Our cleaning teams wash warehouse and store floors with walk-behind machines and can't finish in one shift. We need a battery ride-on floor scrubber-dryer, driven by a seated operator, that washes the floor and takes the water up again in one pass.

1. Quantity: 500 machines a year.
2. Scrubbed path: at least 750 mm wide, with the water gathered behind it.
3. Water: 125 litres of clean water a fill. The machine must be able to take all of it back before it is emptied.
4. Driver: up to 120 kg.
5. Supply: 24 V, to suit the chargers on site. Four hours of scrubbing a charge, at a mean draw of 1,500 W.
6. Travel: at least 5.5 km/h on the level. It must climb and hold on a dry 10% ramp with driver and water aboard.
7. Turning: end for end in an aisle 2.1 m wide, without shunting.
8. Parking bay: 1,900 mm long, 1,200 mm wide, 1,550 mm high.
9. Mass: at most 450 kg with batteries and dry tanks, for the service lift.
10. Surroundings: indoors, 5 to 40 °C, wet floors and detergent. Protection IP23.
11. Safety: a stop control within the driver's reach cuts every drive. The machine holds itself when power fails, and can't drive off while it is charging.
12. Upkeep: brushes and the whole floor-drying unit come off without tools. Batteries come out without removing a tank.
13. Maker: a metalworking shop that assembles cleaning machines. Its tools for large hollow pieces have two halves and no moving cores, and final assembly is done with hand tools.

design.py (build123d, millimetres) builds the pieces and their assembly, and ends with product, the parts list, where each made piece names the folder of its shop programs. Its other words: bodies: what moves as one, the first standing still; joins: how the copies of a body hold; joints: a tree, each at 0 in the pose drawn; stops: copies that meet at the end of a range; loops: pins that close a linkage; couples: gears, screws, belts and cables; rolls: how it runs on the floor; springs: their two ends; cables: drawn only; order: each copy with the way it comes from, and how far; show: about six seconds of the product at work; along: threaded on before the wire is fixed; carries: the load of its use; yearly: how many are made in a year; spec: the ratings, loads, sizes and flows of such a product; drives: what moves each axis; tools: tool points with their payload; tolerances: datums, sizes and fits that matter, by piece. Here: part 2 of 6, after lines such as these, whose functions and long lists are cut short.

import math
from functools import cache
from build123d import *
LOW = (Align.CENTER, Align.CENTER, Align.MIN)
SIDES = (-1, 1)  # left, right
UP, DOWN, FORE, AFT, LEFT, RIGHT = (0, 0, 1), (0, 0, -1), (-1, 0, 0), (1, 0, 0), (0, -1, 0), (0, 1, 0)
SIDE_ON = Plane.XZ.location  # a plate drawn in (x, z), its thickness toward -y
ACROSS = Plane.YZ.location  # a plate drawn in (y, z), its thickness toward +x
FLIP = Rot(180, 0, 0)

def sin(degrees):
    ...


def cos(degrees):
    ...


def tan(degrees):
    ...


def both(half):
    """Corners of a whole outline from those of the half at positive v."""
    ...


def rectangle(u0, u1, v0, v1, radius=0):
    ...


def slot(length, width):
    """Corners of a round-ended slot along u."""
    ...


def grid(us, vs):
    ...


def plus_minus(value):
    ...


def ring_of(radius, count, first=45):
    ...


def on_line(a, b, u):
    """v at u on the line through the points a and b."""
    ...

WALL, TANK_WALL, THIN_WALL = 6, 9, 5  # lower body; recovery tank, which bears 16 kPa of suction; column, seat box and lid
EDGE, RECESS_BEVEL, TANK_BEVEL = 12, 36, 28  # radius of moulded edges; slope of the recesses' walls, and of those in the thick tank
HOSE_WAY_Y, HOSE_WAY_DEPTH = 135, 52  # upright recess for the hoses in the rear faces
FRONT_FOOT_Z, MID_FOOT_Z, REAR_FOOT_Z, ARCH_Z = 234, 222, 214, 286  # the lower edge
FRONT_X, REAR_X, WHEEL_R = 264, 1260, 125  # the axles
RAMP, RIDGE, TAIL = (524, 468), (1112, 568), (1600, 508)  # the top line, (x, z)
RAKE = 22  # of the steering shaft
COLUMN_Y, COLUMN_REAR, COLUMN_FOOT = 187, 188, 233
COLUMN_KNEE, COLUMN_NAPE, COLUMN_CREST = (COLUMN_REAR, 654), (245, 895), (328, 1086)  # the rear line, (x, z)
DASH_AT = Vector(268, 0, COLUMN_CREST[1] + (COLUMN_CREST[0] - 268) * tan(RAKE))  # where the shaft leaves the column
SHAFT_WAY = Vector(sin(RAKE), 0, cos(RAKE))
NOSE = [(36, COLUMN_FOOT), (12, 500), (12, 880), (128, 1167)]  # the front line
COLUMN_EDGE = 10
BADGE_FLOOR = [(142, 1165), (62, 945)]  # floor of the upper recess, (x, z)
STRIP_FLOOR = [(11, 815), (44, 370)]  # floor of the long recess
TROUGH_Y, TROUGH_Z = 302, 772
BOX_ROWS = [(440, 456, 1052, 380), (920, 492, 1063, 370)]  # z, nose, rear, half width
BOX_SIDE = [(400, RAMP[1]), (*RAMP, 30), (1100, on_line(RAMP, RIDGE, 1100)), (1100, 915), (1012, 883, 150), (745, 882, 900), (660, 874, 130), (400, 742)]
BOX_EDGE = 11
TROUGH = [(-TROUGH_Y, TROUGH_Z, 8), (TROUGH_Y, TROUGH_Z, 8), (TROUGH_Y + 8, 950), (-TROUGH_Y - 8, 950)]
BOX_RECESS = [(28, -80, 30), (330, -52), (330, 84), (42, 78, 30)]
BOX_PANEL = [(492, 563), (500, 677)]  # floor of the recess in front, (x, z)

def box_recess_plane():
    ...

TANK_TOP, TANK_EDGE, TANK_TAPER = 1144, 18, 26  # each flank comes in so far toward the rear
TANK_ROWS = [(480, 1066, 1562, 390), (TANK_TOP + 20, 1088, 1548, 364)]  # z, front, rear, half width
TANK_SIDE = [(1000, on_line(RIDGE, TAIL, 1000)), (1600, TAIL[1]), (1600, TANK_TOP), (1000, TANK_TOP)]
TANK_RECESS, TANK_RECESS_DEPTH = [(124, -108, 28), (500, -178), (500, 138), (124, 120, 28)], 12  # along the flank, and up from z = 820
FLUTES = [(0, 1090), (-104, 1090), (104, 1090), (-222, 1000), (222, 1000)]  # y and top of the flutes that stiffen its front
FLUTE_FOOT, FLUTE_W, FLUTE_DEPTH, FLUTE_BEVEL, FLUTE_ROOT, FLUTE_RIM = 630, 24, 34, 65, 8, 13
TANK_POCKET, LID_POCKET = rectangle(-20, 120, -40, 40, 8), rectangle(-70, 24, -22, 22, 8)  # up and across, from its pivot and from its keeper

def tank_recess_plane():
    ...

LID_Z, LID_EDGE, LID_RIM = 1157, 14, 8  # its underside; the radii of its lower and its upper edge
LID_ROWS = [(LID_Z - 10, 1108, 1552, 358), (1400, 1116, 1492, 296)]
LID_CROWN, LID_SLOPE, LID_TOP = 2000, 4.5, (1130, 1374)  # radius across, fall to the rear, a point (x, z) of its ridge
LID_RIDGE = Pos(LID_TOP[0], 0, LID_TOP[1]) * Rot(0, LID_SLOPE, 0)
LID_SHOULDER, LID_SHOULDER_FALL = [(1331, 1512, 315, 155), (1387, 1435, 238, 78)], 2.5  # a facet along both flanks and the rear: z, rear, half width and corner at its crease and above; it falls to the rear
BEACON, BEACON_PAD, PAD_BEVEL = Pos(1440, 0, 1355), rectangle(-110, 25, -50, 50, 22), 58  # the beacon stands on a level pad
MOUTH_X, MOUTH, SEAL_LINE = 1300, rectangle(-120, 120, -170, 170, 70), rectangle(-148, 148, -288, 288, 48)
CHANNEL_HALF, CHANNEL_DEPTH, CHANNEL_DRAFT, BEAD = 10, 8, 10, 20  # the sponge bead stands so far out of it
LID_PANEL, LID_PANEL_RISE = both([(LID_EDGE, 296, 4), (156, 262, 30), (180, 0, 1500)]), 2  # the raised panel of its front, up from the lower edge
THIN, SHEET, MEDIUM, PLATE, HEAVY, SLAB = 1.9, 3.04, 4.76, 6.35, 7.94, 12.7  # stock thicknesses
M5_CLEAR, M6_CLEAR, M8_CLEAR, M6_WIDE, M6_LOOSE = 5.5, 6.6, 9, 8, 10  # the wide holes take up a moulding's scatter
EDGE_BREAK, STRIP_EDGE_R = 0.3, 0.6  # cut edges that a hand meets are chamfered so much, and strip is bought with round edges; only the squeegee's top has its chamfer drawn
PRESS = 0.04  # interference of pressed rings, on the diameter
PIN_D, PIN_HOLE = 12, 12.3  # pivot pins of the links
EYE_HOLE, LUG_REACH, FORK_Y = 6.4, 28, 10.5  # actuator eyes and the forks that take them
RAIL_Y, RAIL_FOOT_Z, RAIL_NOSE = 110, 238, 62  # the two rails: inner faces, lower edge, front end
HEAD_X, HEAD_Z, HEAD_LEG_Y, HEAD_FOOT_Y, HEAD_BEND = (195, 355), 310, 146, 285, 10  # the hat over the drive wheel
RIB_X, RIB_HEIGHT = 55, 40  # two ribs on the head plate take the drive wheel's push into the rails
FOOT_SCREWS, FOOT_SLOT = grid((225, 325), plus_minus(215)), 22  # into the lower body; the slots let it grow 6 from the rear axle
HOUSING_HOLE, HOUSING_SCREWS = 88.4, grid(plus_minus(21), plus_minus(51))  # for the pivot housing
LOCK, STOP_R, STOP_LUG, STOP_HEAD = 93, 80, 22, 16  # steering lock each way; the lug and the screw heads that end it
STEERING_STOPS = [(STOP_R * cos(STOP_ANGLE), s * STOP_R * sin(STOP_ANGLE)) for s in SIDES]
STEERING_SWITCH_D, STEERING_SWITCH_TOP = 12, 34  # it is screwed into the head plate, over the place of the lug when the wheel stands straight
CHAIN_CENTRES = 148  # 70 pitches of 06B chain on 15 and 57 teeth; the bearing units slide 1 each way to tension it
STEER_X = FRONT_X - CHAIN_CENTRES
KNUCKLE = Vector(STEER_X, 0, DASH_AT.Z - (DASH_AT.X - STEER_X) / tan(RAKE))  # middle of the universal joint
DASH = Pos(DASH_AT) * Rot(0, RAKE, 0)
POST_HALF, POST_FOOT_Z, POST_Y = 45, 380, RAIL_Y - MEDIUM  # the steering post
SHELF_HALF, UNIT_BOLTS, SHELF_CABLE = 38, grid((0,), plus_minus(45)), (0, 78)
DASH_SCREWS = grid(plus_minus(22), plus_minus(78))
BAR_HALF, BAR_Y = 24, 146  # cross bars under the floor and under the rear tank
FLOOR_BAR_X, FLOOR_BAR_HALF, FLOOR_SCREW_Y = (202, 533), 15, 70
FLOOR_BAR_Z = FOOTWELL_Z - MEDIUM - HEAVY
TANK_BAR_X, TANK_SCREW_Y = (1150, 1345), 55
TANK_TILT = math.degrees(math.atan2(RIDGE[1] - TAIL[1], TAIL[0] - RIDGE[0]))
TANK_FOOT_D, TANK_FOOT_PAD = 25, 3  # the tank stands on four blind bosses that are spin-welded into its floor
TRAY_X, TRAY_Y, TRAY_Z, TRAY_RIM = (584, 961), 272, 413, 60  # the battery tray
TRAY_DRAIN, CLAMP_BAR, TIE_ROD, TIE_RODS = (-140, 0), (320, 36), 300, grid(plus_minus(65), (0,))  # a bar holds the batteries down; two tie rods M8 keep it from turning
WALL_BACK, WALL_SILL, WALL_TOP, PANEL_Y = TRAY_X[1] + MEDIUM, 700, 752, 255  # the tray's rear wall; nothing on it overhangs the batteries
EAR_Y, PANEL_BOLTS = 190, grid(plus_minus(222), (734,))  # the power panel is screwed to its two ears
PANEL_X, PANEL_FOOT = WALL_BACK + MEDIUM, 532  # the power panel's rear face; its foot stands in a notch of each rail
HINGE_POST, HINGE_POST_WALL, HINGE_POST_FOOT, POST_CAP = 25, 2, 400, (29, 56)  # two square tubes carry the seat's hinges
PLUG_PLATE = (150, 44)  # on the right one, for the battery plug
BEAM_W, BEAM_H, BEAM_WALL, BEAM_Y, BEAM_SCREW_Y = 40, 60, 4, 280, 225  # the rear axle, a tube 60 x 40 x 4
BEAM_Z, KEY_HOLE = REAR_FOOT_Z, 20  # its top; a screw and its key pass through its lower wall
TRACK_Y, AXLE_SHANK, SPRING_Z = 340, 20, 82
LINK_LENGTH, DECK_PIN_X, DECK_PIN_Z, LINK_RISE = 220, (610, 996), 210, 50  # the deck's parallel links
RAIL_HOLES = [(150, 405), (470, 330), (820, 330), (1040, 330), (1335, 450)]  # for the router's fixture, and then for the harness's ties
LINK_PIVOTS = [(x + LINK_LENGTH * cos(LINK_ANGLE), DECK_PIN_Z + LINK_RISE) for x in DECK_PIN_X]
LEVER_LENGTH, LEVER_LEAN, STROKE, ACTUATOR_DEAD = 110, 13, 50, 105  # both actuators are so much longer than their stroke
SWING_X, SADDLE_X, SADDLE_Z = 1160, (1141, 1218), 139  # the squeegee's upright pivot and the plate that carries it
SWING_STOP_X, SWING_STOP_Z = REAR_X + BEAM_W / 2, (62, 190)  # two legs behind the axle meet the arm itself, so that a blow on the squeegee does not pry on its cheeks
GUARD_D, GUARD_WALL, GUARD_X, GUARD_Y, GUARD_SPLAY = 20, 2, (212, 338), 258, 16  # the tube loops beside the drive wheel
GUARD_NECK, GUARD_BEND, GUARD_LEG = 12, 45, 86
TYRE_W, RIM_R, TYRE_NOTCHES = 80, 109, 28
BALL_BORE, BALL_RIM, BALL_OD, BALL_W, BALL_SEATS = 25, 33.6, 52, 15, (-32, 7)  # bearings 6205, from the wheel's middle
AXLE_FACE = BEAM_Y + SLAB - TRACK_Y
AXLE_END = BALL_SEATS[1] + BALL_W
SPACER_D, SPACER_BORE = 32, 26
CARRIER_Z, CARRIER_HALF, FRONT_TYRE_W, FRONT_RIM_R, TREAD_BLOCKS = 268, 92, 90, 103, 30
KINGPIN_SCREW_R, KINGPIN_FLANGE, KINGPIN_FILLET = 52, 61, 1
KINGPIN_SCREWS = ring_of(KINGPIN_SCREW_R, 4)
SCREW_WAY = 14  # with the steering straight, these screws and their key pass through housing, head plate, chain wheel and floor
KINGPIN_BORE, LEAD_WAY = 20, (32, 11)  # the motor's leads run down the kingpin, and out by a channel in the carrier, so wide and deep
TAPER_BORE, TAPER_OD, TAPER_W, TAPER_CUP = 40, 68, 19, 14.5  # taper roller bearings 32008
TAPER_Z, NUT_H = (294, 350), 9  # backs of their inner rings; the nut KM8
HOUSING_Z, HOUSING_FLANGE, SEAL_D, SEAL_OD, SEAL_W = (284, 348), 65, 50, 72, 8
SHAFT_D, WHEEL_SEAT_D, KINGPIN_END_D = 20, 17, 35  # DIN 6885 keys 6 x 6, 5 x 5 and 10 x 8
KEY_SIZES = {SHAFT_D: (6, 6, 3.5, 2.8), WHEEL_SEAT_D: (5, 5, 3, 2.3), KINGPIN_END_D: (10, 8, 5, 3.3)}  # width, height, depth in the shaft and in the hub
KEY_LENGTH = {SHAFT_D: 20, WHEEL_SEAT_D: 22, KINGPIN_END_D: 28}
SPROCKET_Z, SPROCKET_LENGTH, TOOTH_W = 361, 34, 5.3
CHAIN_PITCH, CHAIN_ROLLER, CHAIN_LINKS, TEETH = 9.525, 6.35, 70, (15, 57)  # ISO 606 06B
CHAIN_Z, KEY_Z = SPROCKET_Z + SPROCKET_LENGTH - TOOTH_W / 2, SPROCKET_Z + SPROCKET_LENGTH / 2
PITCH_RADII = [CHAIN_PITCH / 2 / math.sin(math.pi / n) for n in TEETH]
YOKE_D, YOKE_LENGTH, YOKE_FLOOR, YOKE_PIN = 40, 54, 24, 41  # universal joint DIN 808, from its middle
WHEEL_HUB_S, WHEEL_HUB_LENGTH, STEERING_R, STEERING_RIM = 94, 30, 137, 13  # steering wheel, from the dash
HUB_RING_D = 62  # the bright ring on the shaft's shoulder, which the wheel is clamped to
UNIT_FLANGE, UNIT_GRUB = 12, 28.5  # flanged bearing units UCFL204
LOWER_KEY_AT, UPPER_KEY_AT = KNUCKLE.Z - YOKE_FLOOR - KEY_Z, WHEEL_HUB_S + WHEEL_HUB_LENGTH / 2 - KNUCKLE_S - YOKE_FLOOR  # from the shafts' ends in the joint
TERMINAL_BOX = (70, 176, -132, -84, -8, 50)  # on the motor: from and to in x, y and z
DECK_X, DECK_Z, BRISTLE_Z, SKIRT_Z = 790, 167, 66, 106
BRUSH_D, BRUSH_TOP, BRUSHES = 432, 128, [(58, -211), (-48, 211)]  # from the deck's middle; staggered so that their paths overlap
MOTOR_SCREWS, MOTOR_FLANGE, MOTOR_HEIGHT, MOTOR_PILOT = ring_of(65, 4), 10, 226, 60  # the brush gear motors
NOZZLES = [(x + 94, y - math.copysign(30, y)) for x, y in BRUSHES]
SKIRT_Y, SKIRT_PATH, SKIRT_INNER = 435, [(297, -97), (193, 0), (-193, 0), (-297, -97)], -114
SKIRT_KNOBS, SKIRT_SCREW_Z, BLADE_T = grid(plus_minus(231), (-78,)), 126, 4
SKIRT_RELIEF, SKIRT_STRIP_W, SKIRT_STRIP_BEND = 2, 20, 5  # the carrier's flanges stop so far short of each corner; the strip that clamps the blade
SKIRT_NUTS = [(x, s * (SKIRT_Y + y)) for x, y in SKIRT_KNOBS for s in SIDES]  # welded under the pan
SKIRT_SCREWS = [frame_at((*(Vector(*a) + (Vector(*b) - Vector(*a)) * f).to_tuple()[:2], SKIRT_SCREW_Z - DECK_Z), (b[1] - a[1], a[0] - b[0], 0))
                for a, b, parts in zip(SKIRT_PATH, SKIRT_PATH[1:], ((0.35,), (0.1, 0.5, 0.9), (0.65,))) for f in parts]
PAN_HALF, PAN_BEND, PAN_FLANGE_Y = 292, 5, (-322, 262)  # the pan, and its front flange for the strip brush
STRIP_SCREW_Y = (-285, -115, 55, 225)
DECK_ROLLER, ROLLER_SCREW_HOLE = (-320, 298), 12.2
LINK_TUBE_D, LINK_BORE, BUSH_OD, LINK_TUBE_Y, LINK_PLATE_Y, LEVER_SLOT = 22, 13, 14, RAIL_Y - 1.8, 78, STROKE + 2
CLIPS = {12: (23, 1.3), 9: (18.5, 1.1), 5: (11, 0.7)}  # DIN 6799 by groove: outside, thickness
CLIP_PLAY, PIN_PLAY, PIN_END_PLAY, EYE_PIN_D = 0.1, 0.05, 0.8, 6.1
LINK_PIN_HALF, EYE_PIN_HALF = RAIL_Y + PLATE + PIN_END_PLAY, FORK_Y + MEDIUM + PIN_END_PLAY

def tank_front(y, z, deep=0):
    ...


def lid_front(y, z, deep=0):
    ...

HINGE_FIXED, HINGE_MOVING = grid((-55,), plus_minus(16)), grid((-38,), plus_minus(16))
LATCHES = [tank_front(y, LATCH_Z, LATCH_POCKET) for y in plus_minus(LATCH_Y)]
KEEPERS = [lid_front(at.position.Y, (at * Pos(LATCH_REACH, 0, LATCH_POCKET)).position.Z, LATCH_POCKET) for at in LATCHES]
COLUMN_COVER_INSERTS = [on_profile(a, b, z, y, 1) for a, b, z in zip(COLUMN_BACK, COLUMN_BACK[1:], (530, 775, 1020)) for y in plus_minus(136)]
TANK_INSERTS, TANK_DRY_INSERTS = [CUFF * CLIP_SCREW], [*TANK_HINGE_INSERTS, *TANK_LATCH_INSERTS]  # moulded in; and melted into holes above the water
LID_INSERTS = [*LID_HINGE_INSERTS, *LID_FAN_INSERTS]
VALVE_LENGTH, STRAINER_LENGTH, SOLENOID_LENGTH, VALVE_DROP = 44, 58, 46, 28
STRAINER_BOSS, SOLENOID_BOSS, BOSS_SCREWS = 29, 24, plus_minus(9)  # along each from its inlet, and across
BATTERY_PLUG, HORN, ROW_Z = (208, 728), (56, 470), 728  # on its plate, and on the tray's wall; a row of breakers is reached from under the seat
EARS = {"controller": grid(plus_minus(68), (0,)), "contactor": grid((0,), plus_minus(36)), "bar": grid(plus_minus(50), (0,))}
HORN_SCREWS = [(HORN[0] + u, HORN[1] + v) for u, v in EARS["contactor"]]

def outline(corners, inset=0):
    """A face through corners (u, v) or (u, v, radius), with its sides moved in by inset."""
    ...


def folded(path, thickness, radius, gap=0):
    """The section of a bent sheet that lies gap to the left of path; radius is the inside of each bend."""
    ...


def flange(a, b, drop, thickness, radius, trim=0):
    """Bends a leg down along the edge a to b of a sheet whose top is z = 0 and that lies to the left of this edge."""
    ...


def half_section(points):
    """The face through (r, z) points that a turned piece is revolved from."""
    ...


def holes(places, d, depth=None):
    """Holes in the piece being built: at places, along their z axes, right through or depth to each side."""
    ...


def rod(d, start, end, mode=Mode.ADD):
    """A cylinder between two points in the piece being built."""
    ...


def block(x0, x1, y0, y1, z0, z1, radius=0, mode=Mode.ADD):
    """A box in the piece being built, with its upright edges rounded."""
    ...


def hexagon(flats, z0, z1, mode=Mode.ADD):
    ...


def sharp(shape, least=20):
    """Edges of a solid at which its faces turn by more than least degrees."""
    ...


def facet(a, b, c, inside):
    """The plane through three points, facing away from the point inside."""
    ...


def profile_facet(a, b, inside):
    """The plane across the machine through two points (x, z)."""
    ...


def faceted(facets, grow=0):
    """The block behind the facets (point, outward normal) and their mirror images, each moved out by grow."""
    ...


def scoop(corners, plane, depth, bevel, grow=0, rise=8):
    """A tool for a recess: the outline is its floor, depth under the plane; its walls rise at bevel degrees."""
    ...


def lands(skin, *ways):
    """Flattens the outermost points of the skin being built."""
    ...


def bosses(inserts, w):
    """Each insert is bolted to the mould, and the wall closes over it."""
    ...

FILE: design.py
def column_blocks():
    """The facets of the leg, the neck and the head."""
    low, high = (110, 0, 700), (200, 0, 1020)
    front = [profile_facet(NOSE[0], NOSE[1], low), profile_facet(NOSE[1], NOSE[2], low), profile_facet(NOSE[2], NOSE[3], high),
             facet((38, 50, COLUMN_FOOT), (45, 112, COLUMN_FOOT), (16, 50, 500), low), facet((16, 50, 500), (23, 112, 500), (12, 50, 880), low),
             facet((45, 112, COLUMN_FOOT), (77, COLUMN_Y, COLUMN_FOOT), (23, 112, 500), low), facet((23, 112, 500), (55, COLUMN_Y, 500), (20, 112, 810), low),
             facet((0, COLUMN_Y, 0), (1, COLUMN_Y, 0), (0, COLUMN_Y, 1), low), facet((19, 118, 815), (34, 90, 925), (128, 172, 1166), high)]
    cap = profile_facet((0, 960), (1, 960), low)
    leg = [*front, cap, profile_facet((0, COLUMN_FOOT), (1, COLUMN_FOOT), low), profile_facet(COLUMN_KNEE, (COLUMN_REAR, 0), low), facet((COLUMN_REAR, 155, 0), (150, COLUMN_Y, 0), (COLUMN_REAR, 155, 1), low)]
    neck = [*front, cap, profile_facet((0, 560), (1, 560), low), profile_facet(COLUMN_KNEE, COLUMN_NAPE, low), facet((COLUMN_REAR, 155, 654), (150, COLUMN_Y, 654), (245, 155, 895), low)]
    head = [front[1], front[2], front[4], front[6], front[8], (DASH_AT, SHAFT_WAY), profile_facet(COLUMN_NAPE, COLUMN_CREST, high), profile_facet((0, 770), (1, 770), high),
            facet((144, 239, 1160), (188, 291, 1142), (58, COLUMN_Y, 815), high), facet((188, 291, 1142), (310, 278, 1093), (92, 268, 890), high),
            facet((58, COLUMN_Y, 810), (190, COLUMN_Y, 810), (92, 268, 890), high), facet((310, 278, 1093), (328, 256, 1086), (245, 238, 895), high)]
    return leg, neck, head


def column_recesses():
    """The facets of the two hollows in the nose."""
    up, down = (0, 0, 1100), (-20, 0, 500)
    return ([profile_facet(*BADGE_FLOOR, up), facet((127, 166, 1165), (29, 92, 925), (60, 56, 940), up), profile_facet((24, 915), (62, 945), up)],
            [profile_facet(*STRIP_FLOOR, down), facet((17, 93, 800), (29, 58, 345), (45, 38, 360), down), profile_facet((28, 335), (44, 370), down)])


@cache
def column_skin(w=0):
    with BuildPart() as skin:
        for facets in column_blocks():
            add(faceted(facets, -COLUMN_EDGE))
        for hollow in column_recesses():
            add(faceted(hollow, COLUMN_EDGE), mode=Mode.SUBTRACT)
        offset(amount=COLUMN_EDGE - w)
        lands(skin, UP, AFT, LEFT, RIGHT)
        bosses(COLUMN_COVER_INSERTS, w)
    return skin.part


def box_plan(nose, rear, half):
    return both([(nose, 0, 1800), (nose + 26, half - 12, 125), (rear, half, 18)])


@cache
def box_skin(w=0):
    with BuildPart() as skin:
        loft([Pos(0, 0, z) * outline(box_plan(*row), BOX_EDGE) for z, *row in BOX_ROWS], ruled=True)
        extrude(Plane.XZ * outline(BOX_SIDE, BOX_EDGE), amount=450, both=True, mode=Mode.INTERSECT)
        extrude(Plane.YZ.offset(400) * outline(TROUGH, -BOX_EDGE), amount=700, dir=(1, 0, 0), mode=Mode.SUBTRACT)
        offset(amount=BOX_EDGE - w)
        recess = scoop(BOX_RECESS, box_recess_plane(), 0, RECESS_BEVEL, w, 14)
        add([recess, recess.mirror(Plane.XZ)], mode=Mode.SUBTRACT)
        (x0, z0), (x1, z1), out = *BOX_PANEL, (400, 0, 620)
        add(faceted([profile_facet(*BOX_PANEL, out), profile_facet((x0, z0), (x0 - 20, z0 - 27), out), profile_facet((x1, z1), (x1 - 20, z1 + 27), out),
                     facet((x0, 127, z0), (x1, 127, z1), (x0 - 12, 230, z0), out)], w), mode=Mode.SUBTRACT)
        lands(skin, UP, AFT, LEFT, RIGHT)
    return skin.part


def tank_plan(front, rear, half):
    return both([(front + 20, 272, 40), (front, 300, 40), (front, half - 16, 30), (front + 26, half, 30), (rear, half - TANK_TAPER, 158), (rear, HOSE_WAY_Y + 35, 30), (rear - HOSE_WAY_DEPTH, HOSE_WAY_Y - 25, 40)])


@cache
def tank_skin(w=0):
    with BuildPart() as skin:
        loft([Pos(0, 0, z) * outline(tank_plan(*row), w) for z, *row in TANK_ROWS], ruled=True)
        extrude(Plane.XZ * outline(TANK_SIDE, w), amount=450, both=True, mode=Mode.INTERSECT)
        fillet(sharp(skin.part), TANK_EDGE - w)
        add([scoop(rectangle(0, top - FLUTE_FOOT, -FLUTE_W / 2, FLUTE_W / 2, 10), Plane(tank_front(y, FLUTE_FOOT)), FLUTE_DEPTH, FLUTE_BEVEL, w, 4) for y, top in FLUTES], mode=Mode.SUBTRACT)
        creases = sharp(skin.part).sort_by(Axis(tank_front(0, FLUTE_FOOT).position, Plane(tank_front(0, FLUTE_FOOT)).z_dir))
        fillet(creases[:len(creases) // 2], FLUTE_ROOT + w)
        fillet(sharp(skin.part), FLUTE_RIM - w)
        split(bisect_by=Plane.XZ, keep=Keep.BOTTOM)
        add(scoop(TANK_RECESS, tank_recess_plane(), 0, TANK_BEVEL, w, 16).mirror(Plane.XZ), mode=Mode.SUBTRACT)
        add(scoop(TANK_POCKET, Plane(LATCHES[1]), 0, TANK_BEVEL, w, 8), mode=Mode.SUBTRACT)
        lands(skin, DOWN, RIGHT)
        mirror(about=Plane.XZ)
        bosses(TANK_INSERTS, w)
    return skin.part


def lid_plan(front, rear, half, corner=155):
    return both([(front, half - 28, 30), (front + 22, half, 30), (rear, half - 24, corner)])


def along_seal(section):
    """A ring along the seal's line, about the lid's underside; the section is drawn across that line, and up."""
    line = outline(SEAL_LINE).outer_wire()
    return Solid.sweep(Plane(line @ 0, Vector(UP).cross(line % 0), line % 0) * section, line)


@cache
def lid_skin(w=0):
    lip, (foot, *plan) = CHANNEL_HALF + CHANNEL_DEPTH * tan(CHANNEL_DRAFT), LID_ROWS[0]
    sections = [Pos(0, 0, foot) * outline(lid_plan(*plan), w)]
    for z, rear, half, corner in LID_SHOULDER:
        front = lid_front(0, z).position.X
        sections.append(Pos(front, 0, z - 0.5 * w) * Rot(0, LID_SHOULDER_FALL, 0) * outline(lid_plan(0, rear - front, half, corner), w))
    with BuildPart() as skin:
        loft(sections, ruled=True)
        with Locations(LID_RIDGE * Pos(200, 0, -LID_CROWN)):
            Cylinder(LID_CROWN - w, 900, rotation=(0, 90, 0), mode=Mode.INTERSECT)
        split(bisect_by=Plane.XY.offset(LID_Z + w))
        fillet(skin.faces().sort_by(Axis.Z)[-1].edges(), LID_RIM - w)
        fillet(skin.faces().sort_by(Axis.Z)[0].edges(), LID_EDGE - w)
        add(scoop(LID_PANEL, Plane(lid_front(0, LID_Z) * FLIP), LID_PANEL_RISE, RECESS_BEVEL, -w, w + 2))
        add(scoop(BEACON_PAD, Plane(BEACON * FLIP), 0, PAD_BEVEL, -w, w + 10))
        add([scoop(LID_POCKET, Plane(at), 0, RECESS_BEVEL, w, 10) for at in KEEPERS], mode=Mode.SUBTRACT)
        channel = outline([(-20, -1), (20, -1), (20, 0), (lip, 0, 6), (CHANNEL_HALF, CHANNEL_DEPTH, 2), (-CHANNEL_HALF, CHANNEL_DEPTH, 2), (-lip, 0, 6), (-20, 0)], -w)
        add(Pos(MOUTH_X, 0, LID_Z) * along_seal(channel), mode=Mode.SUBTRACT)
        lands(skin, UP, AFT)
        bosses(LID_INSERTS, w)
    return skin.part


# ---------------------------------------------------------------- welded frame
@cache
def make_rail():
    def under_bars(x):
        return x, on_line(RIDGE, TAIL, x) - (TANK_FOOT_PAD + HEAVY) / cos(TANK_TILT)

    front, rear = REAR_X - BEAM_W / 2 - 0.2, REAR_X + BEAM_W / 2 + 0.2
    lobe = [(1166, RAIL_FOOT_Z, 10), (SADDLE_X[0] - 7, SADDLE_Z + 24, 10), (SADDLE_X[0] - 7, SADDLE_Z - 8, 6), (SADDLE_X[1] + 8, SADDLE_Z - 8, 6), (front, BEAM_Z - BEAM_H)]
    sill = PANEL_FOOT
    notch = [(PANEL_X + 16, sill, 4), (PANEL_X + 10, sill + 21, 2), (PANEL_X + 2.5, sill + 21), (PANEL_X + 0.3, sill + 13), (PANEL_X + 0.3, sill), (WALL_BACK, sill)]
    with BuildPart() as rail:
        extrude(outline([(RAIL_NOSE, 372, 8), (HEAD_X[0] - 10, HEAD_Z, 20), (400, HEAD_Z, 40), (475, RAIL_FOOT_Z, 40), *lobe, (front, BEAM_Z), (rear, BEAM_Z), (rear, SWING_STOP_Z[1]), (rear + 20, SWING_STOP_Z[1], 6), (1305, RAIL_FOOT_Z, 60),
                         (1375, 400, 40), (*under_bars(1375), 5), (*under_bars(1100), 5), (1075, sill, 20), *notch, (WALL_BACK, TRAY_Z), (574, TRAY_Z, 5), (574, FLOOR_BAR_Z, 5), (RAIL_NOSE, FLOOR_BAR_Z, 6)]), amount=PLATE)
        for window in (rectangle(520, 770, 285, 372, 30), rectangle(870, 995, 285, 372, 30), rectangle(1085, 1300, 330, 480, 35)):
            extrude(outline(window), amount=PLATE, mode=Mode.SUBTRACT)
        holes(LINK_PIVOTS, PIN_HOLE)
        holes(RAIL_HOLES, M6_CLEAR)
    return rail.part


@cache
def make_head_plate():
    """A hat over the drive wheel; the origin is where the kingpin meets its top face."""
    foot = FRONT_FOOT_Z - HEAD_Z
    hat = [(HEAD_FOOT_Y, foot), (HEAD_LEG_Y, foot), (HEAD_LEG_Y, 0), (-HEAD_LEG_Y, 0), (-HEAD_LEG_Y, foot), (-HEAD_FOOT_Y, foot)]
    with BuildPart() as plate:
        extrude(Plane.YZ.offset(HEAD_X[0] - FRONT_X) * folded(hat, HEAVY, HEAD_BEND), amount=HEAD_X[1] - HEAD_X[0], dir=(1, 0, 0))
        with BuildSketch():
            Circle(HOUSING_HOLE / 2)
            with PolarLocations(KINGPIN_SCREW_R - SCREW_WAY / 2, 4, 45):
                SlotCenterToCenter(SCREW_WAY, SCREW_WAY + 2)
        extrude(amount=-HEAVY, mode=Mode.SUBTRACT)
        holes(HOUSING_SCREWS, M8_CLEAR)
        holes(STEERING_STOPS, 10)
        holes([(STOP_R, 0)], STEERING_SWITCH_D)
        for x, y in FOOT_SCREWS:
            extrude(Pos(x - FRONT_X, y) * outline(slot(FOOT_SLOT, M6_LOOSE)), amount=foot - HEAVY, mode=Mode.SUBTRACT)
    return plate.part


@cache
def make_head_rib():
    with BuildPart() as rib:
        Box(2 * RAIL_Y, RIB_HEIGHT, HEAVY, align=LOW)
    return rib.part


@cache
def make_guard():
    """A loop of tube that hangs from the head plate and splays toward +y."""
    half, down = (GUARD_X[1] - GUARD_X[0]) / 2, Vector(0, sin(GUARD_SPLAY), -cos(GUARD_SPLAY))
    knee = Vector(0, GUARD_BEND * (1 - cos(GUARD_SPLAY)), -GUARD_NECK - GUARD_BEND * sin(GUARD_SPLAY))
    with BuildPart() as guard:
        with BuildLine() as path:
            for x in plus_minus(half):
                Line((x, 0, 0), (x, 0, -GUARD_NECK))
                TangentArc((x, 0, -GUARD_NECK), knee + (x, 0, 0), tangent=(0, 0, -1))
                Line(knee + (x, 0, 0), knee + down * GUARD_LEG + (x, 0, 0))
            TangentArc(knee + down * GUARD_LEG + (half, 0, 0), knee + down * GUARD_LEG + (-half, 0, 0), tangent=down)
        with BuildSketch(Pos(path.wire() @ 0)):
            Circle(GUARD_D / 2)
            Circle(GUARD_D / 2 - GUARD_WALL, mode=Mode.SUBTRACT)
        sweep(path=path.wire())
    return guard.part


@cache
def make_post_plate():
    crook = POST_HALF * tan(RAKE / 2)
    front, rear = [(DASH * Pos(u, 0, -PLATE)).position for u in plus_minus(POST_HALF)]
    with BuildPart() as plate:
        extrude(outline([(STEER_X - POST_HALF, POST_FOOT_Z, 5), (STEER_X + POST_HALF, POST_FOOT_Z, 5), (STEER_X + POST_HALF, KNUCKLE.Z - crook, 60),
                         (rear.X, rear.Z), (front.X, front.Z), (STEER_X - POST_HALF, KNUCKLE.Z + crook, 150)]), amount=MEDIUM)
    return plate.part


@cache
def make_bearing_shelf():
    with BuildPart() as shelf:
        Box(2 * SHELF_HALF, 2 * POST_Y, SLAB, align=LOW)
        holes([(0, 0)], 36)
        holes(UNIT_BOLTS, 10)
        holes([SHELF_CABLE], 28)
    return shelf.part


@cache
def make_dash_bracket():
    with BuildPart() as bracket:
        block(-POST_HALF, POST_HALF, -RAIL_Y - 7, RAIL_Y + 7, 0, PLATE, 4)
        holes([(0, 0)], 52)
        holes(DASH_SCREWS, 6)
    return bracket.part


@cache
def make_floor_bar():
    with BuildPart() as bar:
        block(-FLOOR_BAR_HALF, FLOOR_BAR_HALF, -BAR_Y, BAR_Y, 0, HEAVY, 5)
        holes(grid((0,), plus_minus(FLOOR_SCREW_Y)), 6)
    return bar.part


@cache
def make_tank_bar():
    with BuildPart() as bar:
        block(-BAR_HALF, BAR_HALF, -BAR_Y, BAR_Y, -HEAVY, 0, 12)
        holes(grid((0,), plus_minus(TANK_SCREW_Y)), M6_LOOSE)
    return bar.part


@cache
def make_battery_tray():
    """Drawn upside down; its fourth wall is a piece of its own."""
    half, bend = (TRAY_X[1] - TRAY_X[0]) / 2, 2 * SHEET
    with BuildPart() as tray:
        block(bend - half, half, bend - TRAY_Y, TRAY_Y - bend, -SHEET, 0)
        flange((-half, TRAY_Y - bend - 8), (-half, bend + 8 - TRAY_Y), TRAY_RIM, SHEET, SHEET)
        flange((bend + 14 - half, -TRAY_Y), (half - 14, -TRAY_Y), TRAY_RIM, SHEET, SHEET)
        flange((half - 14, TRAY_Y), (bend + 14 - half, TRAY_Y), TRAY_RIM, SHEET, SHEET)
        holes([TRAY_DRAIN], 10)
        holes(TIE_RODS, M8_CLEAR)
    return tray.part


@cache
def make_tray_wall():
    """Drawn in (y, z)."""
    half = [(PANEL_Y, TRAY_Z, 8), (PANEL_Y, WALL_TOP, 8), (EAR_Y, WALL_TOP, 8), (EAR_Y, WALL_SILL, 8)]
    with BuildPart() as wall:
        extrude(outline([*half, *((-y, z, r) for y, z, r in reversed(half))]), amount=MEDIUM)
        holes(PANEL_BOLTS, M6_WIDE)
        holes(HORN_SCREWS, 5)
    return wall.part


@cache
def make_hinge_post():
    with BuildPart() as post:
        with BuildSketch():
            RectangleRounded(HINGE_POST, HINGE_POST, 2 * HINGE_POST_WALL)
            RectangleRounded(HINGE_POST - 2 * HINGE_POST_WALL, HINGE_POST - 2 * HINGE_POST_WALL, HINGE_POST_WALL, mode=Mode.SUBTRACT)
        extrude(amount=TROUGH_Z - THIN_WALL - SLAB - HINGE_POST_FOOT)
    return post.part


@cache
def make_post_cap():
    with BuildPart() as cap:
        block(*plus_minus(POST_CAP[0] / 2), *plus_minus(POST_CAP[1] / 2), 0, SLAB, 4)
        holes([(0, y) for _, y in HINGE_FIXED], 6)
    return cap.part


@cache
def make_plug_plate():
    """Drawn in (y, z), about the middle of the battery plug."""
    root = RAIL_Y + PLATE + 4 - BATTERY_PLUG[0]
    with BuildPart() as plate:
        block(root, root + PLUG_PLATE[0], *plus_minus(PLUG_PLATE[1] / 2), 0, MEDIUM, 5)
        holes(EARS["bar"], 5)
        extrude(outline(slot(44, 18)), amount=MEDIUM, mode=Mode.SUBTRACT)  # for its leads
    return plate.part


@cache
def make_axle_beam():
    with BuildPart() as beam:
        with BuildSketch(Plane.XZ):
            RectangleRounded(BEAM_W, BEAM_H, 2 * BEAM_WALL)
            RectangleRounded(BEAM_W - 2 * BEAM_WALL, BEAM_H - 2 * BEAM_WALL, BEAM_WALL, mode=Mode.SUBTRACT)
        extrude(amount=BEAM_Y, both=True)
        holes(grid((0,), plus_minus(BEAM_SCREW_Y)), M6_LOOSE)
        holes([(0, y, -BEAM_H / 2) for y in plus_minus(BEAM_SCREW_Y)], KEY_HOLE, BEAM_H / 2)
    return beam.part


@cache
def make_axle_plate():
    top = BEAM_Z - WHEEL_R - 1
    with BuildPart() as plate:
        extrude(outline([(-35, -55, 15), (35, -55, 15), (35, top - 70, 30), (26, top, 6), (-26, top, 6), (-35, top - 70, 30)]), amount=SLAB)
        holes([(0, 0)], AXLE_SHANK + 0.3)
    return plate.part


@cache
def make_bulkhead():
    with BuildPart() as bulkhead:
        Box(2 * RAIL_Y, 70, HEAVY, align=LOW)
    return bulkhead.part


@cache
def make_lug():
    """Its foot is welded on along u = 0."""
    with BuildPart() as lug:
        extrude(outline([(0, -17), (LUG_REACH + 10, -9.5, 9), (LUG_REACH + 10, 9.5, 9), (0, 17)]), amount=MEDIUM)
        holes([(LUG_REACH, 0)], EYE_HOLE)
    return lug.part


@cache
def make_saddle():
    """The origin lies on the squeegee's swing axis."""
    with BuildPart() as saddle:
        block(SADDLE_X[0] - SWING_X, SADDLE_X[1] - SWING_X, -RAIL_Y, RAIL_Y, 0, SLAB)
        holes([(0, 0)], 10)
    return saddle.part


@cache
def make_swing_stop():
    """Drawn outward from the edge that the arm meets, and up from the floor."""
    low, high = SWING_STOP_Z
    with BuildPart() as leg:
        extrude(outline([(0, low, 4), (28, low, 8), (72, BEAM_Z - BEAM_H, 20), (72, high, 4), (0, high, 4)]), amount=SLAB)
    return leg.part


@cache
def make_valve_bracket():
    """The origin lies over the solenoid's end."""
    solenoid, strainer = SOLENOID_BOSS - SOLENOID_LENGTH, STRAINER_BOSS - SOLENOID_LENGTH - STRAINER_LENGTH
    with BuildPart() as bracket:
        block(-24, 24, strainer - 14, 18, 0, MEDIUM, 6)
        holes(grid(BOSS_SCREWS, (strainer,)), M5_CLEAR)
        with BuildSketch():
            with Locations(*grid(BOSS_SCREWS, (solenoid,))):
                SlotOverall(M5_CLEAR + 3, M5_CLEAR, rotation=90)
        extrude(amount=MEDIUM, mode=Mode.SUBTRACT)
    return bracket.part


# ---------------------------------------------------------------- rear wheels
@cache
def make_stub_axle():
    shank, tail = AXLE_SHANK / 2, AXLE_FACE - SLAB - 27
    with BuildPart() as axle:
        revolve(half_section([(0, tail), (shank - 1.5, tail), (shank, tail + 1.5), (shank, AXLE_FACE), (16.5, AXLE_FACE), (16.5, BALL_SEATS[0]), (BALL_BORE / 2, BALL_SEATS[0]),
                              (BALL_BORE / 2, AXLE_END - 1.5), (BALL_BORE / 2 - 1, AXLE_END - 0.5), (0, AXLE_END - 0.5)]), Axis.Z)
        holes([(0, 0, AXLE_END)], 8, 24)
    return axle.part


@cache
def make_bearing_spacer():
    with BuildPart() as spacer:
        Cylinder(SPACER_D / 2, BALL_SEATS[1] - BALL_SEATS[0] - BALL_W, align=LOW)
        holes([(0, 0)], SPACER_BORE)
    return spacer.part


@cache
def make_wheel_centre():
    seat, side = (BALL_OD - PRESS) / 2, TYRE_W / 2
    with BuildPart() as centre:
        revolve(half_section([(seat, -34), (38, -34, 3), (42, 12, 8), (RIM_R - 8, 14, 8), (RIM_R - 7, -side), (RIM_R, -side), (RIM_R, side), (RIM_R - 7, side, 2), (RIM_R - 10, side - 7, 3), (70, side - 4, 150), (30, side - 3), (seat, side - 3),
                              (seat, BALL_SEATS[1]), (seat - 3, BALL_SEATS[1]), (seat - 3, BALL_SEATS[0] + BALL_W), (seat, BALL_SEATS[0] + BALL_W)]), Axis.Z)
        with BuildPart(mode=Mode.SUBTRACT):  # three shallow panels in the dished face
            with BuildSketch():
                with PolarLocations(0, 3, 42):
                    add(outline(both([(38, 21, 8), (130, 78)])))
            extrude(amount=side)
            revolve(half_section([(30, side - 4.2), (70, side - 5.2, 150), (RIM_R - 13, side - 7.9), (RIM_R - 13, side), (30, side)]), Axis.Z, mode=Mode.INTERSECT)
    return centre.part


@cache
def make_rear_tyre():
    with BuildPart() as tyre:
        revolve(half_section([(RIM_R, -TYRE_W / 2), (WHEEL_R, -TYRE_W / 2, 6), (WHEEL_R, TYRE_W / 2, 6), (RIM_R, TYRE_W / 2)]), Axis.Z)
        with Locations(*[Rot(0, 0, 360 * (k + s / 4) / TYRE_NOTCHES) * Pos(WHEEL_R, 0, s * (TYRE_W / 2 - 10)) for k in range(TYRE_NOTCHES) for s in SIDES]):
            Box(8, 4, 30, mode=Mode.SUBTRACT)
    return tyre.part


@cache
def make_hub_cap():
    # It is sold with barbed ribs that stand 0.3 proud; drawn as fitted
    with BuildPart() as cap:
        revolve(half_section([(0, 0.5), (23.5, 0.5), (23.5, -9), (BALL_OD / 2 - 0.5, -9), (BALL_OD / 2, -8), (BALL_OD / 2, 0), (29, 0), (29, 2.5, 2), (0, 3)]), Axis.Z)
    return cap.part


# ---------------------------------------------------------------- steering and drive wheel
def keyway(d, z):
    """Cuts the closed keyway of a shaft, facing +x."""
    width, _, deep, _ = KEY_SIZES[d]
    extrude(Plane((d / 2 - deep, 0, z), (0, 0, 1), (1, 0, 0)) * outline(slot(KEY_LENGTH[d], width)), amount=deep + 1, mode=Mode.SUBTRACT)

def keyed_bore(d):
    """Cuts a hub's bore and its keyway, facing +x."""
    width, _, _, deep = KEY_SIZES[d]
    holes([(0, 0)], d)
    block(0, d / 2 + deep, -width / 2, width / 2, -200, 200, mode=Mode.SUBTRACT)


@cache
def make_drive_unit():
    """Carrier, motor and gear of the bought motor wheel, about the middle of its axle."""
    top = CARRIER_Z - WHEEL_R
    with BuildPart() as unit:
        block(-CARRIER_HALF, CARRIER_HALF, -74, 64, top - 13, top, 14)
        extrude(Plane.XZ.offset(49) * outline([(-CARRIER_HALF, top - 13), (-CARRIER_HALF, -CARRIER_HALF, CARRIER_HALF), (CARRIER_HALF, -CARRIER_HALF, CARRIER_HALF), (CARRIER_HALF, top - 13)]), amount=17)
        extrude(Plane.XZ.offset(66) * outline([(-68, top - 13), (-68, -70, 68), (68, -70, 68), (68, top - 13)]), amount=8)
        revolve(SIDE_ON * half_section([(0, -42), (66, -42), (66, -30), (60, -30), (60, 30), (66, 30), (66, 49), (66, 128, 8), (54, 128), (54, 160), (0, 160)]), Axis.Y)
        revolve(SIDE_ON * Rot(0, 0, 175) * half_section(rectangle(73, 84, 66, 69)), Axis((0, 0, 0), LEFT), 190)  # a rib under the motor
        block(-26, 26, -126, -74, 50, 92, 6)
        x0, x1, y0, y1, z0, z1 = TERMINAL_BOX
        block(x0 - 20, x1, y0, y1, z0, z1, 8)
        rod(STOP_LUG, (STOP_R, 0, top), (STOP_R, 0, top + 31))
        holes([(0, 0, top)], SEAL_D + 0.1, 4)
        block(*plus_minus(LEAD_WAY[0] / 2), -90, KINGPIN_BORE / 2, top - LEAD_WAY[1], top, 8, Mode.SUBTRACT)
        holes([(x, y, top) for x, y in KINGPIN_SCREWS], 8, 13)
    return unit.part


@cache
def make_brake_cap():
    with BuildPart() as cap:
        revolve(half_section([(0, 0), (52, 0), (52, 5), (49, 6), (49, 18), (51, 19), (51, 24), (48, 25), (47, 38, 5), (19, 39), (18, 41), (0, 41)]), Axis.Z)
        with BuildSketch(Plane.XY.offset(32)):  # a curved slot in its face
            SlotArc(Edge.make_circle(40, start_angle=46, end_angle=132), 4)
        extrude(amount=10, mode=Mode.SUBTRACT)
        for x, y in ring_of(44, 3, 30):  # three screws in notches of its rim
            rod(13, (x, y, 26), (x, y, 42), Mode.SUBTRACT)
            rod(8.5, (x, y, 26), (x, y, 31))
            extrude(Pos(x, y, 28) * outline(ring_of(2.3, 6, 0)), amount=3, mode=Mode.SUBTRACT)
        for x, y in ring_of(48, 6, 15):  # and six small ones round its body
            rod(4, (x, y, 12), (1.07 * x, 1.07 * y, 12))
    return cap.part


@cache
def make_steering_switch():
    """z = 0 is the top of the head plate; its face stands 2 above the drive unit's lug."""
    # Its lock nut is drawn in one with it
    with BuildPart() as switch:
        rod(STEERING_SWITCH_D, (0, 0, -HEAVY - 1), (0, 0, STEERING_SWITCH_TOP - 4))
        rod(6, (0, 0, STEERING_SWITCH_TOP - 4), (0, 0, STEERING_SWITCH_TOP))
        hexagon(17, 0, 4)
    return switch.part


@cache
def make_drive_tyre():
    side = FRONT_TYRE_W / 2
    with BuildPart() as tyre:
        revolve(half_section([(60.2, -29.8), (70, -29.8), (FRONT_RIM_R - 8, 8 - side, 3), (FRONT_RIM_R - 6, 2 - side), (FRONT_RIM_R, 2 - side), (FRONT_RIM_R, -side), (WHEEL_R, -side, 11), (WHEEL_R, -16), (WHEEL_R - 3, -16), (WHEEL_R - 3, -12), (WHEEL_R, -12),
                              (WHEEL_R, 12), (WHEEL_R - 3, 12), (WHEEL_R - 3, 16), (WHEEL_R, 16), (WHEEL_R, side, 11), (FRONT_RIM_R, side), (FRONT_RIM_R, side - 2), (FRONT_RIM_R - 6, side - 2), (FRONT_RIM_R - 8, side - 8, 3), (70, 29.8), (60.2, 29.8)]), Axis.Z)
        with Locations(*[Rot(0, 0, 360 * (k + abs(row) / 2) / TREAD_BLOCKS) * Pos(WHEEL_R, 0, 28 * row) for k in range(TREAD_BLOCKS) for row in (-1, 0, 1)]):
            Box(5, 4, 26, mode=Mode.SUBTRACT)
    return tyre.part


@cache
def make_kingpin():
    """z = 0 is the face that lies on the drive unit; both mouths of its bore are flared for the leads."""
    low, bore = TAPER_Z[0] - CARRIER_Z, KINGPIN_BORE / 2
    seat, neck, shoulder, end = (TAPER_BORE + PRESS / 2) / 2, KINGPIN_END_D / 2, SPROCKET_Z - CARRIER_Z, SPROCKET_Z - CARRIER_Z + SPROCKET_LENGTH - 0.5
    with BuildPart() as pin:
        revolve(half_section([(bore + 10, -3), (SEAL_D / 2 - 0.5, -3), (SEAL_D / 2, -2.5), (SEAL_D / 2, 0), (KINGPIN_FLANGE, 0), (KINGPIN_FLANGE, 11), (KINGPIN_FLANGE - 1, 12), (SEAL_D / 2, 12, 3), (SEAL_D / 2, low - 1.5), (SEAL_D / 2 - 0.5, low),
                              (seat, low, KINGPIN_FILLET), (seat, shoulder - 1), (seat - 1, shoulder), (neck, shoulder), (neck, end - 0.8), (neck - 0.8, end), (bore + 2, end), (bore, end - 4), (bore, 12), (bore + 4, 2)]), Axis.Z)
        holes(KINGPIN_SCREWS, M8_CLEAR)
        keyway(KINGPIN_END_D, KEY_Z - CARRIER_Z)
    return pin.part


@cache
def make_pivot_housing():
    """z = 0 is the face that bears under the head plate."""
    bottom, top, low, high = (z - HEAD_Z + HEAVY for z in (*HOUSING_Z, TAPER_Z[0] + TAPER_W, TAPER_Z[1] - TAPER_W))
    seat, seal, outside = (TAPER_OD - PRESS) / 2, SEAL_OD / 2, (HOUSING_HOLE - 0.4) / 2
    with BuildPart() as housing:
        revolve(half_section([(seal + 0.7, bottom), (outside, bottom), (outside, -10), (HOUSING_FLANGE, -10), (HOUSING_FLANGE, 0), (outside, 0), (outside, top - 1), (outside - 1, top), (seat + 0.7, top), (seat, top - 0.7), (seat, high), (seat - 3, high),
                              (seat - 3, low), (seat, low), (seat, bottom + SEAL_W + 0.7), (seat + 0.7, bottom + SEAL_W), (seal, bottom + SEAL_W), (seal, bottom + 0.7)]), Axis.Z)
        holes(HOUSING_SCREWS, 8)
        holes(KINGPIN_SCREWS, SCREW_WAY)
    return housing.part


@cache
def make_taper_cup():
    with BuildPart() as cup:
        revolve(half_section([(28.1, 0), (TAPER_OD / 2, 0, 1), (TAPER_OD / 2, TAPER_CUP), (32.1, TAPER_CUP)]), Axis.Z)
    return cup.part


@cache
def make_taper_cone():
    with BuildPart() as cone:
        revolve(half_section([(TAPER_BORE / 2, 0), (24, 0), (28.34, 1), (32.34, 15.5), (27.5, 17), (27.5, TAPER_W), (TAPER_BORE / 2, TAPER_W, 1.3)]), Axis.Z)
    return cone.part


@cache
def make_shaft_seal():
    with BuildPart() as seal:
        revolve(half_section([(SEAL_D / 2 + 1, 0), (SEAL_OD / 2, 0), (SEAL_OD / 2, SEAL_W), (SEAL_OD / 2 - 2, SEAL_W), (SEAL_OD / 2 - 2, 2), (SEAL_D / 2 + 3, 2), (SEAL_D / 2 + 3, 6), (SEAL_D / 2 + 1, 6), (SEAL_D / 2, 4.5)]), Axis.Z)
    return seal.part


@cache
def make_bearing_nut():
    with BuildPart() as nut:
        revolve(half_section([(TAPER_BORE / 2, 0), (25, 0), (29, 2), (29, NUT_H), (TAPER_BORE / 2, NUT_H)]), Axis.Z)
        with PolarLocations(29, 4):
            Box(5, 6, 20, mode=Mode.SUBTRACT)
    return nut.part


def chain_pins():
    """The chain's pins, clockwise from the top of the small sprocket."""
    (n1, n2), (r1, r2), pins = TEETH, PITCH_RADII, []
    lean = math.degrees(math.asin((r1 - r2) / CHAIN_CENTRES))
    run, wrap = CHAIN_CENTRES * cos(lean) / CHAIN_PITCH, n2 * (0.5 - lean / 180)
    for k in range(CHAIN_LINKS):
        if k < run:
            pins.append(Vector(r1 * sin(lean), r1 * cos(lean)) + Vector(cos(lean), -sin(lean)) * k * CHAIN_PITCH)
        elif k < run + wrap:
            pins.append(Vector(CHAIN_CENTRES, 0) + Vector(0, r2).rotate(Axis.Z, -lean - (k - run) * 360 / n2))
        elif k < 2 * run + wrap:
            pins.append(Vector(CHAIN_CENTRES + r2 * sin(lean), -r2 * cos(lean)) - Vector(cos(lean), sin(lean)) * (k - run - wrap) * CHAIN_PITCH)
        else:
            pins.append(Vector(0, -r1).rotate(Axis.Z, lean - (k - 2 * run - wrap) * 360 / n1))
    return pins


@cache
def make_chain():
    pins = chain_pins()
    with BuildPart() as chain:
        for z in (-5.4, 2.9):
            extrude(Pos(0, 0, z) * (outline([(p.X, p.Y) for p in pins], -4.1) - outline([(p.X, p.Y) for p in pins], 4.1)), amount=2.5)
        with Locations(*pins):
            Cylinder(CHAIN_ROLLER / 2, 6)
    return chain.part


def sprocket(which, bore, hub):
    """The hub points down; a set screw stands over the key."""
    teeth, radius = TEETH[which], PITCH_RADII[which]
    roller = chain_pins()[-1] if which == 0 else chain_pins()[30] - (CHAIN_CENTRES, 0)
    with BuildPart() as wheel:
        with BuildSketch(Plane.XY.offset(SPROCKET_LENGTH - TOOTH_W)):
            Circle(radius + 2)
            with PolarLocations(radius, teeth, math.degrees(math.atan2(roller.Y, roller.X))):
                add(outline([(-3.3, -2.3, 3.2), (3, -4.5), (3, 4.5), (-3.3, 2.3, 3.2)]), mode=Mode.SUBTRACT)
        extrude(amount=TOOTH_W)
        Cylinder(hub / 2, SPROCKET_LENGTH, align=LOW)
        keyed_bore(bore)
        rod(6, (0, 0, SPROCKET_LENGTH / 2), (hub, 0, SPROCKET_LENGTH / 2), Mode.SUBTRACT)
    return wheel.part


@cache
def make_small_sprocket():
    return sprocket(0, SHAFT_D, 34)


@cache
def make_chain_wheel():
    with BuildPart() as wheel:
        add(sprocket(1, KINGPIN_END_D, 60))
        holes(KINGPIN_SCREWS, SCREW_WAY + 6)
    return wheel.part


def steering_shaft(length, key_at, seat_d=SHAFT_D, seat_from=0):
    """z = 0 is the end in the universal joint; the keyed end may be turned down to a shoulder."""
    r, seat = SHAFT_D / 2, seat_d / 2
    shoulder = [(r, seat_from), (seat, seat_from)] if seat_from else []
    with BuildPart() as shaft:
        revolve(half_section([(0, 0), (r - 1, 0), (r, 1), *shoulder, (seat, length - 1), (seat - 1, length), (0, length)]), Axis.Z)
        holes([Pos(0, 0, YOKE_PIN - YOKE_FLOOR) * ACROSS], 6)
        holes([(0, 0, length)], 8, 22)
        keyway(seat_d, key_at)
    return shaft.part


@cache
def make_lower_shaft():
    return steering_shaft(LOWER_KEY_AT + SPROCKET_LENGTH / 2 - 0.5, LOWER_KEY_AT)


@cache
def make_upper_shaft():
    return steering_shaft(UPPER_KEY_AT + WHEEL_HUB_LENGTH / 2 - 0.5, UPPER_KEY_AT, WHEEL_SEAT_D, UPPER_KEY_AT - WHEEL_HUB_LENGTH / 2 - SHEET)


def yoke(turn):
    with BuildPart() as part:
        revolve(half_section([(0, 18), (YOKE_D / 2, 18), (YOKE_D / 2, YOKE_LENGTH), (SHAFT_D / 2, YOKE_LENGTH), (SHAFT_D / 2, YOKE_FLOOR), (0, YOKE_FLOOR)]), Axis.Z)
        for x in (12, -18):
            extrude(Rot(0, 0, turn) * Plane.YZ.offset(x).location * outline([(-7.5, 19), (-7.5, -7.5, 7.5), (7.5, -7.5, 7.5), (7.5, 19)]), amount=6, dir=(cos(turn), sin(turn), 0))
        holes([Rot(0, 0, turn) * ACROSS], 8.1)
        holes([Pos(0, 0, YOKE_PIN) * ACROSS], 6)
    return part.part


@cache
def make_lower_yoke():
    return yoke(0)


@cache
def make_upper_yoke():
    return yoke(90)


@cache
def make_joint_cross():
    with BuildPart() as cross:
        for way in (Vector(1, 0, 0), Vector(0, 1, 0)):
            rod(8, way * -18, way * 18)
            rod(11, way * -11.9, way * 11.9)
    return cross.part


@cache
def make_bearing_unit():
    with BuildPart() as unit:
        with BuildSketch():
            Circle(30)
            with Locations(*UNIT_BOLTS):
                Circle(11.5)
            make_hull()
        extrude(amount=UNIT_FLANGE)
        revolve(half_section([(0, 0), (28, 0), (28, UNIT_FLANGE), (27, 24.5, 2), (0, 24.5)]), Axis.Z)
        holes([(0, 0)], 28.3)
        holes([(0, 0, 15)], 34.1, 6.05)
        holes(UNIT_BOLTS, 12)
    return unit.part


@cache
def make_bearing_unit_ring():
    with BuildPart() as ring:
        revolve(half_section([(SHAFT_D / 2, 2.3), (14.1, 2.3), (14.1, 9), (17, 9), (17, 21), (14.1, 21), (14.1, 33.3), (SHAFT_D / 2, 33.3)]), Axis.Z)
        rod(6, (0, 0, UNIT_GRUB), (20, 0, UNIT_GRUB), Mode.SUBTRACT)
    return ring.part


@cache
def make_steering_wheel():
    """z = 0 is the underside of its hub."""
    level, knob = 34, (-22, 100)
    with BuildPart() as wheel:
        revolve(half_section([(0, 0), (30, 0), (32, 14), (42, 22, 6), (40, 42, 4), (20, 42), (20, WHEEL_HUB_LENGTH), (0, WHEEL_HUB_LENGTH)]), Axis.Z)
        with Locations((0, 0, level)):
            Torus(STEERING_R, STEERING_RIM)
        for turn in (0, 100, -100):
            loft([Rot(0, 0, turn) * Pos(x, 0, z) * ACROSS * outline(rectangle(-half, half, -thick, thick, thick - 1)) for x, z, half, thick in ((30, 29, 22, 8), (85, 30, 14, 6), (STEERING_R - 4, 33, 20, 6))], ruled=True)
        revolve(Pos(*knob, level - 10) * half_section([(0, 0), (16, 0, 3), (16, 13, 3), (9, 16, 3), (9, 34, 10), (19, 52, 12), (19, 74, 13), (0, 76)]), Axis((*knob, 0), (0, 0, 1)))
        keyed_bore(WHEEL_SEAT_D)
    return wheel.part


@cache
def make_hub_ring():
    return ring(WHEEL_SEAT_D + 0.3, HUB_RING_D, SHEET)


@cache
def make_wheel_cap():
    # It is sold with barbed ribs that stand 0.3 proud; drawn as fitted
    with BuildPart() as cap:
        revolve(half_section([(0, 1), (17.5, 1), (17.5, -8), (20 + PRESS / 2, -8), (20 + PRESS / 2, 0), (34, 0), (33, 4, 2), (0, 6)]), Axis.Z)
    return cap.part


@cache
def make_steering_boot():
    """z = 0 is the top of the dash; its neck is squeezed into the dash's hole."""
    top = WHEEL_HUB_S - 2 * SHEET - 1
    ribs = [(29 - 2.5 * (k % 2), 8 + (top - 16) * k / 20) for k in range(21)]
    with BuildPart() as boot:
        revolve(half_section([(19, -SHEET - 3), (22.4, -SHEET - 3), (22.4, 0), (30, 0), (30, 6), *ribs, (29, top), (24, top), (24, 4), (19, 4)]), Axis.Z)
    return boot.part


# ---------------------------------------------------------------- brush deck
@cache
def make_deck_pan():
    """z = 0 is its top face."""
    (left, right), start = PAN_FLANGE_Y, -PAN_HALF + PAN_BEND + MEDIUM
    tab = [(start + 12, right + 8, 3), (DECK_ROLLER[0] - 24, right + 8, 24), (DECK_ROLLER[0] - 24, 327, 24), (-PAN_HALF + 6, 327, 10)]
    with BuildPart() as pan:
        extrude(outline([(start, left - 8), (-188, -424, 15), (188, -424, 15), (PAN_HALF - 6, -331, 15), (PAN_HALF - 6, 331, 15), (188, 424, 15), (-188, 424, 15), *tab[::-1], (start + 12, right, 3), (start, right)]), amount=-MEDIUM)
        flange((-PAN_HALF, right), (-PAN_HALF, left), DECK_Z - SKIRT_Z, MEDIUM, PAN_BEND)
        holes(BRUSHES, MOTOR_PILOT + 0.4)
        holes([(x + u, y + v) for x, y in BRUSHES for u, v in MOTOR_SCREWS], M8_CLEAR)
        holes(SKIRT_NUTS, M8_CLEAR)
        holes(NOZZLES, 10.5)
        holes([DECK_ROLLER], 10)
        holes([Pos(-PAN_HALF, y, SKIRT_SCREW_Z - DECK_Z) * ACROSS for y in STRIP_SCREW_Y], M5_CLEAR, 10)
    return pan.part


@cache
def make_deck_bracket():
    """The origin is its pin."""
    foot = DECK_Z - DECK_PIN_Z
    with BuildPart() as bracket:
        extrude(outline([(-26, foot), (30, foot), (30, -4, 12), (12, 17, 10), (-26, 17, 12)]), amount=PLATE)
        holes([(0, 0)], PIN_HOLE)
    return bracket.part


@cache
def make_link_plate():
    with BuildPart() as plate:
        with BuildSketch():
            SlotCenterToCenter(LINK_LENGTH, 40)
        extrude(amount=PLATE)
        holes(grid(plus_minus(LINK_LENGTH / 2), (0,)), LINK_TUBE_D + 0.3)
    return plate.part


@cache
def make_link_tube():
    """Each end is bored for a bush."""
    seat = BUSH_OD / 2
    end = [(LINK_BORE / 2, LINK_TUBE_Y - 13), (seat, LINK_TUBE_Y - 12), (seat, LINK_TUBE_Y - 0.5), (seat + 0.5, LINK_TUBE_Y), (LINK_TUBE_D / 2, LINK_TUBE_Y)]
    with BuildPart() as tube:
        revolve(half_section(both(end)), Axis.Z)
    return tube.part


@cache
def make_lift_lever():
    """The actuator pulls at the slot's rear end. The slot is longer than the stroke, so that the deck is never held down: it floats from 24 below the floor to 66 above."""
    with BuildPart() as lever:
        extrude(outline([(-23, -20, 20), (23, -20, 20), (12, LEVER_LENGTH + 12, 11), (-LEVER_SLOT - 12, LEVER_LENGTH + 12, 11)]), amount=MEDIUM)
        holes([(0, 0)], LINK_TUBE_D + 0.3)
        extrude(Pos(-LEVER_SLOT / 2, LEVER_LENGTH) * outline(slot(LEVER_SLOT + EYE_HOLE, EYE_HOLE)), amount=MEDIUM, mode=Mode.SUBTRACT)
    return lever.part


def grooved_pin(d, half, groove):
    """A pin with an E-clip's groove half from its middle each way."""
    r, width = d / 2, CLIPS[groove][1] + CLIP_PLAY
    end = [(r, half), (groove / 2, half), (groove / 2, half + width), (r, half + width), (r, half + width + 2.2), (r - 0.6, half + width + 2.8), (0, half + width + 2.8)]
    with BuildPart() as pin:
        revolve(half_section([*end, *((u, -v) for u, v in reversed(end))]), Axis.Z)
    return pin.part


@cache
def make_link_pin():
    return grooved_pin(PIN_D - PIN_PLAY, LINK_PIN_HALF, 9)


@cache
def make_eye_pin():
    return grooved_pin(EYE_PIN_D, EYE_PIN_HALF, 5)


def skirt_corners(z, along, up):
    """Cuts the lower corner off each end of the skirt piece being built."""
    for end, knee in (SKIRT_PATH[:2], SKIRT_PATH[:1:-1]):
        way = (Vector(*knee) - Vector(*end)).normalized()
        extrude(Plane((*end, z), way, way.cross(Vector(UP))) * outline([(-along, 2 * up), (-along, -up), (2 * along, -up)]), amount=12, both=True, mode=Mode.SUBTRACT)


@cache
def make_skirt_carrier():
    """z = 0 is its top face, and +y points outward."""
    bend = 2 * THIN + 0.1
    inner = [(x + math.copysign(-16, x), SKIRT_INNER, 7) for x, _ in (SKIRT_PATH[-1], SKIRT_PATH[0])]
    with BuildPart() as carrier:
        extrude(outline([*SKIRT_PATH, *inner], bend), amount=-THIN)
        for a, b in zip(SKIRT_PATH, SKIRT_PATH[1:]):
            flange(a, b, DECK_Z + THIN - SKIRT_Z, THIN, bend - THIN, SKIRT_RELIEF)
        skirt_corners(SKIRT_Z - DECK_Z - THIN, 14, 14)
        extrude(Pos(0, -18) * outline(slot(300, 6)), amount=-THIN, mode=Mode.SUBTRACT)
        holes(SKIRT_KNOBS, M8_CLEAR)
        holes([Pos(0, 0, -THIN) * at for at in SKIRT_SCREWS], M5_CLEAR, 5)
    return carrier.part


@cache
def make_skirt_blade():
    """z = 0 is the top of the deck pan."""
    with BuildPart() as blade:
        extrude(Pos(0, 0, BRISTLE_Z - DECK_Z) * folded(SKIRT_PATH, BLADE_T, 7, THIN), amount=DECK_Z - BRISTLE_Z - 7)
        skirt_corners(BRISTLE_Z - DECK_Z, 42, 10)
        holes(SKIRT_SCREWS, M5_CLEAR, 10)
    return blade.part


@cache
def make_skirt_strip():
    with BuildPart() as strip:
        extrude(Pos(0, 0, SKIRT_SCREW_Z - DECK_Z) * folded(SKIRT_PATH, MEDIUM, SKIRT_STRIP_BEND, THIN + BLADE_T), amount=SKIRT_STRIP_W / 2, both=True)
        fillet([edge for edge in strip.edges().filter_by(Plane.XY) if not math.isclose(edge.length, MEDIUM)], STRIP_EDGE_R)
        holes(SKIRT_SCREWS, 5, 12)
    return strip.part


@cache
def make_strip_brush():
    """The origin lies on the back of the pan's flange, at the height of its screws."""
    left, tips = PAN_FLANGE_Y[0], BRISTLE_Z - SKIRT_SCREW_Z
    with BuildPart() as brush:
        block(0, 8, left, -left - 6, -18, 10)
        block(1, 6, left, -left - 6, tips, -18)
        with Locations(*[(0, left + 5 + 8 * k, tips) for k in range(79)]):
            Box(5, 2, 2 * (-20 - tips), mode=Mode.SUBTRACT)
        holes([Pos(0, y, 0) * ACROSS for y in STRIP_SCREW_Y], 5, 10)
    return brush.part


def roller(d, height):
    with BuildPart() as part:
        revolve(half_section([(ROLLER_SCREW_HOLE / 2, 0), (d / 2, 0, 4), (d / 2, height, 4), (ROLLER_SCREW_HOLE / 2, height)]), Axis.Z)
    return part.part


@cache
def make_deck_roller():
    return roller(50, 39.5)


@cache
def make_brush_motor():
    """z = 0 is the face of its flange."""
    with BuildPart() as motor:
        revolve(half_section([(12.6, -4), (MOTOR_PILOT / 2, -4), (MOTOR_PILOT / 2, 0), (76, 0), (76, MOTOR_FLANGE, 2), (48, MOTOR_FLANGE, 3), (48, 68), (56, 72), (56, 84), (54, 84), (54, MOTOR_HEIGHT - 26), (56, MOTOR_HEIGHT - 26),
                              (56, MOTOR_HEIGHT, 7), (0, MOTOR_HEIGHT), (0, 50), (16.1, 50), (16.1, 10), (12.6, 10)]), Axis.Z)
        rod(22, (0, 0, MOTOR_HEIGHT - 60), (-66, 0, MOTOR_HEIGHT - 60))  # cable gland
        holes(MOTOR_SCREWS, M8_CLEAR, 12)
    return motor.part
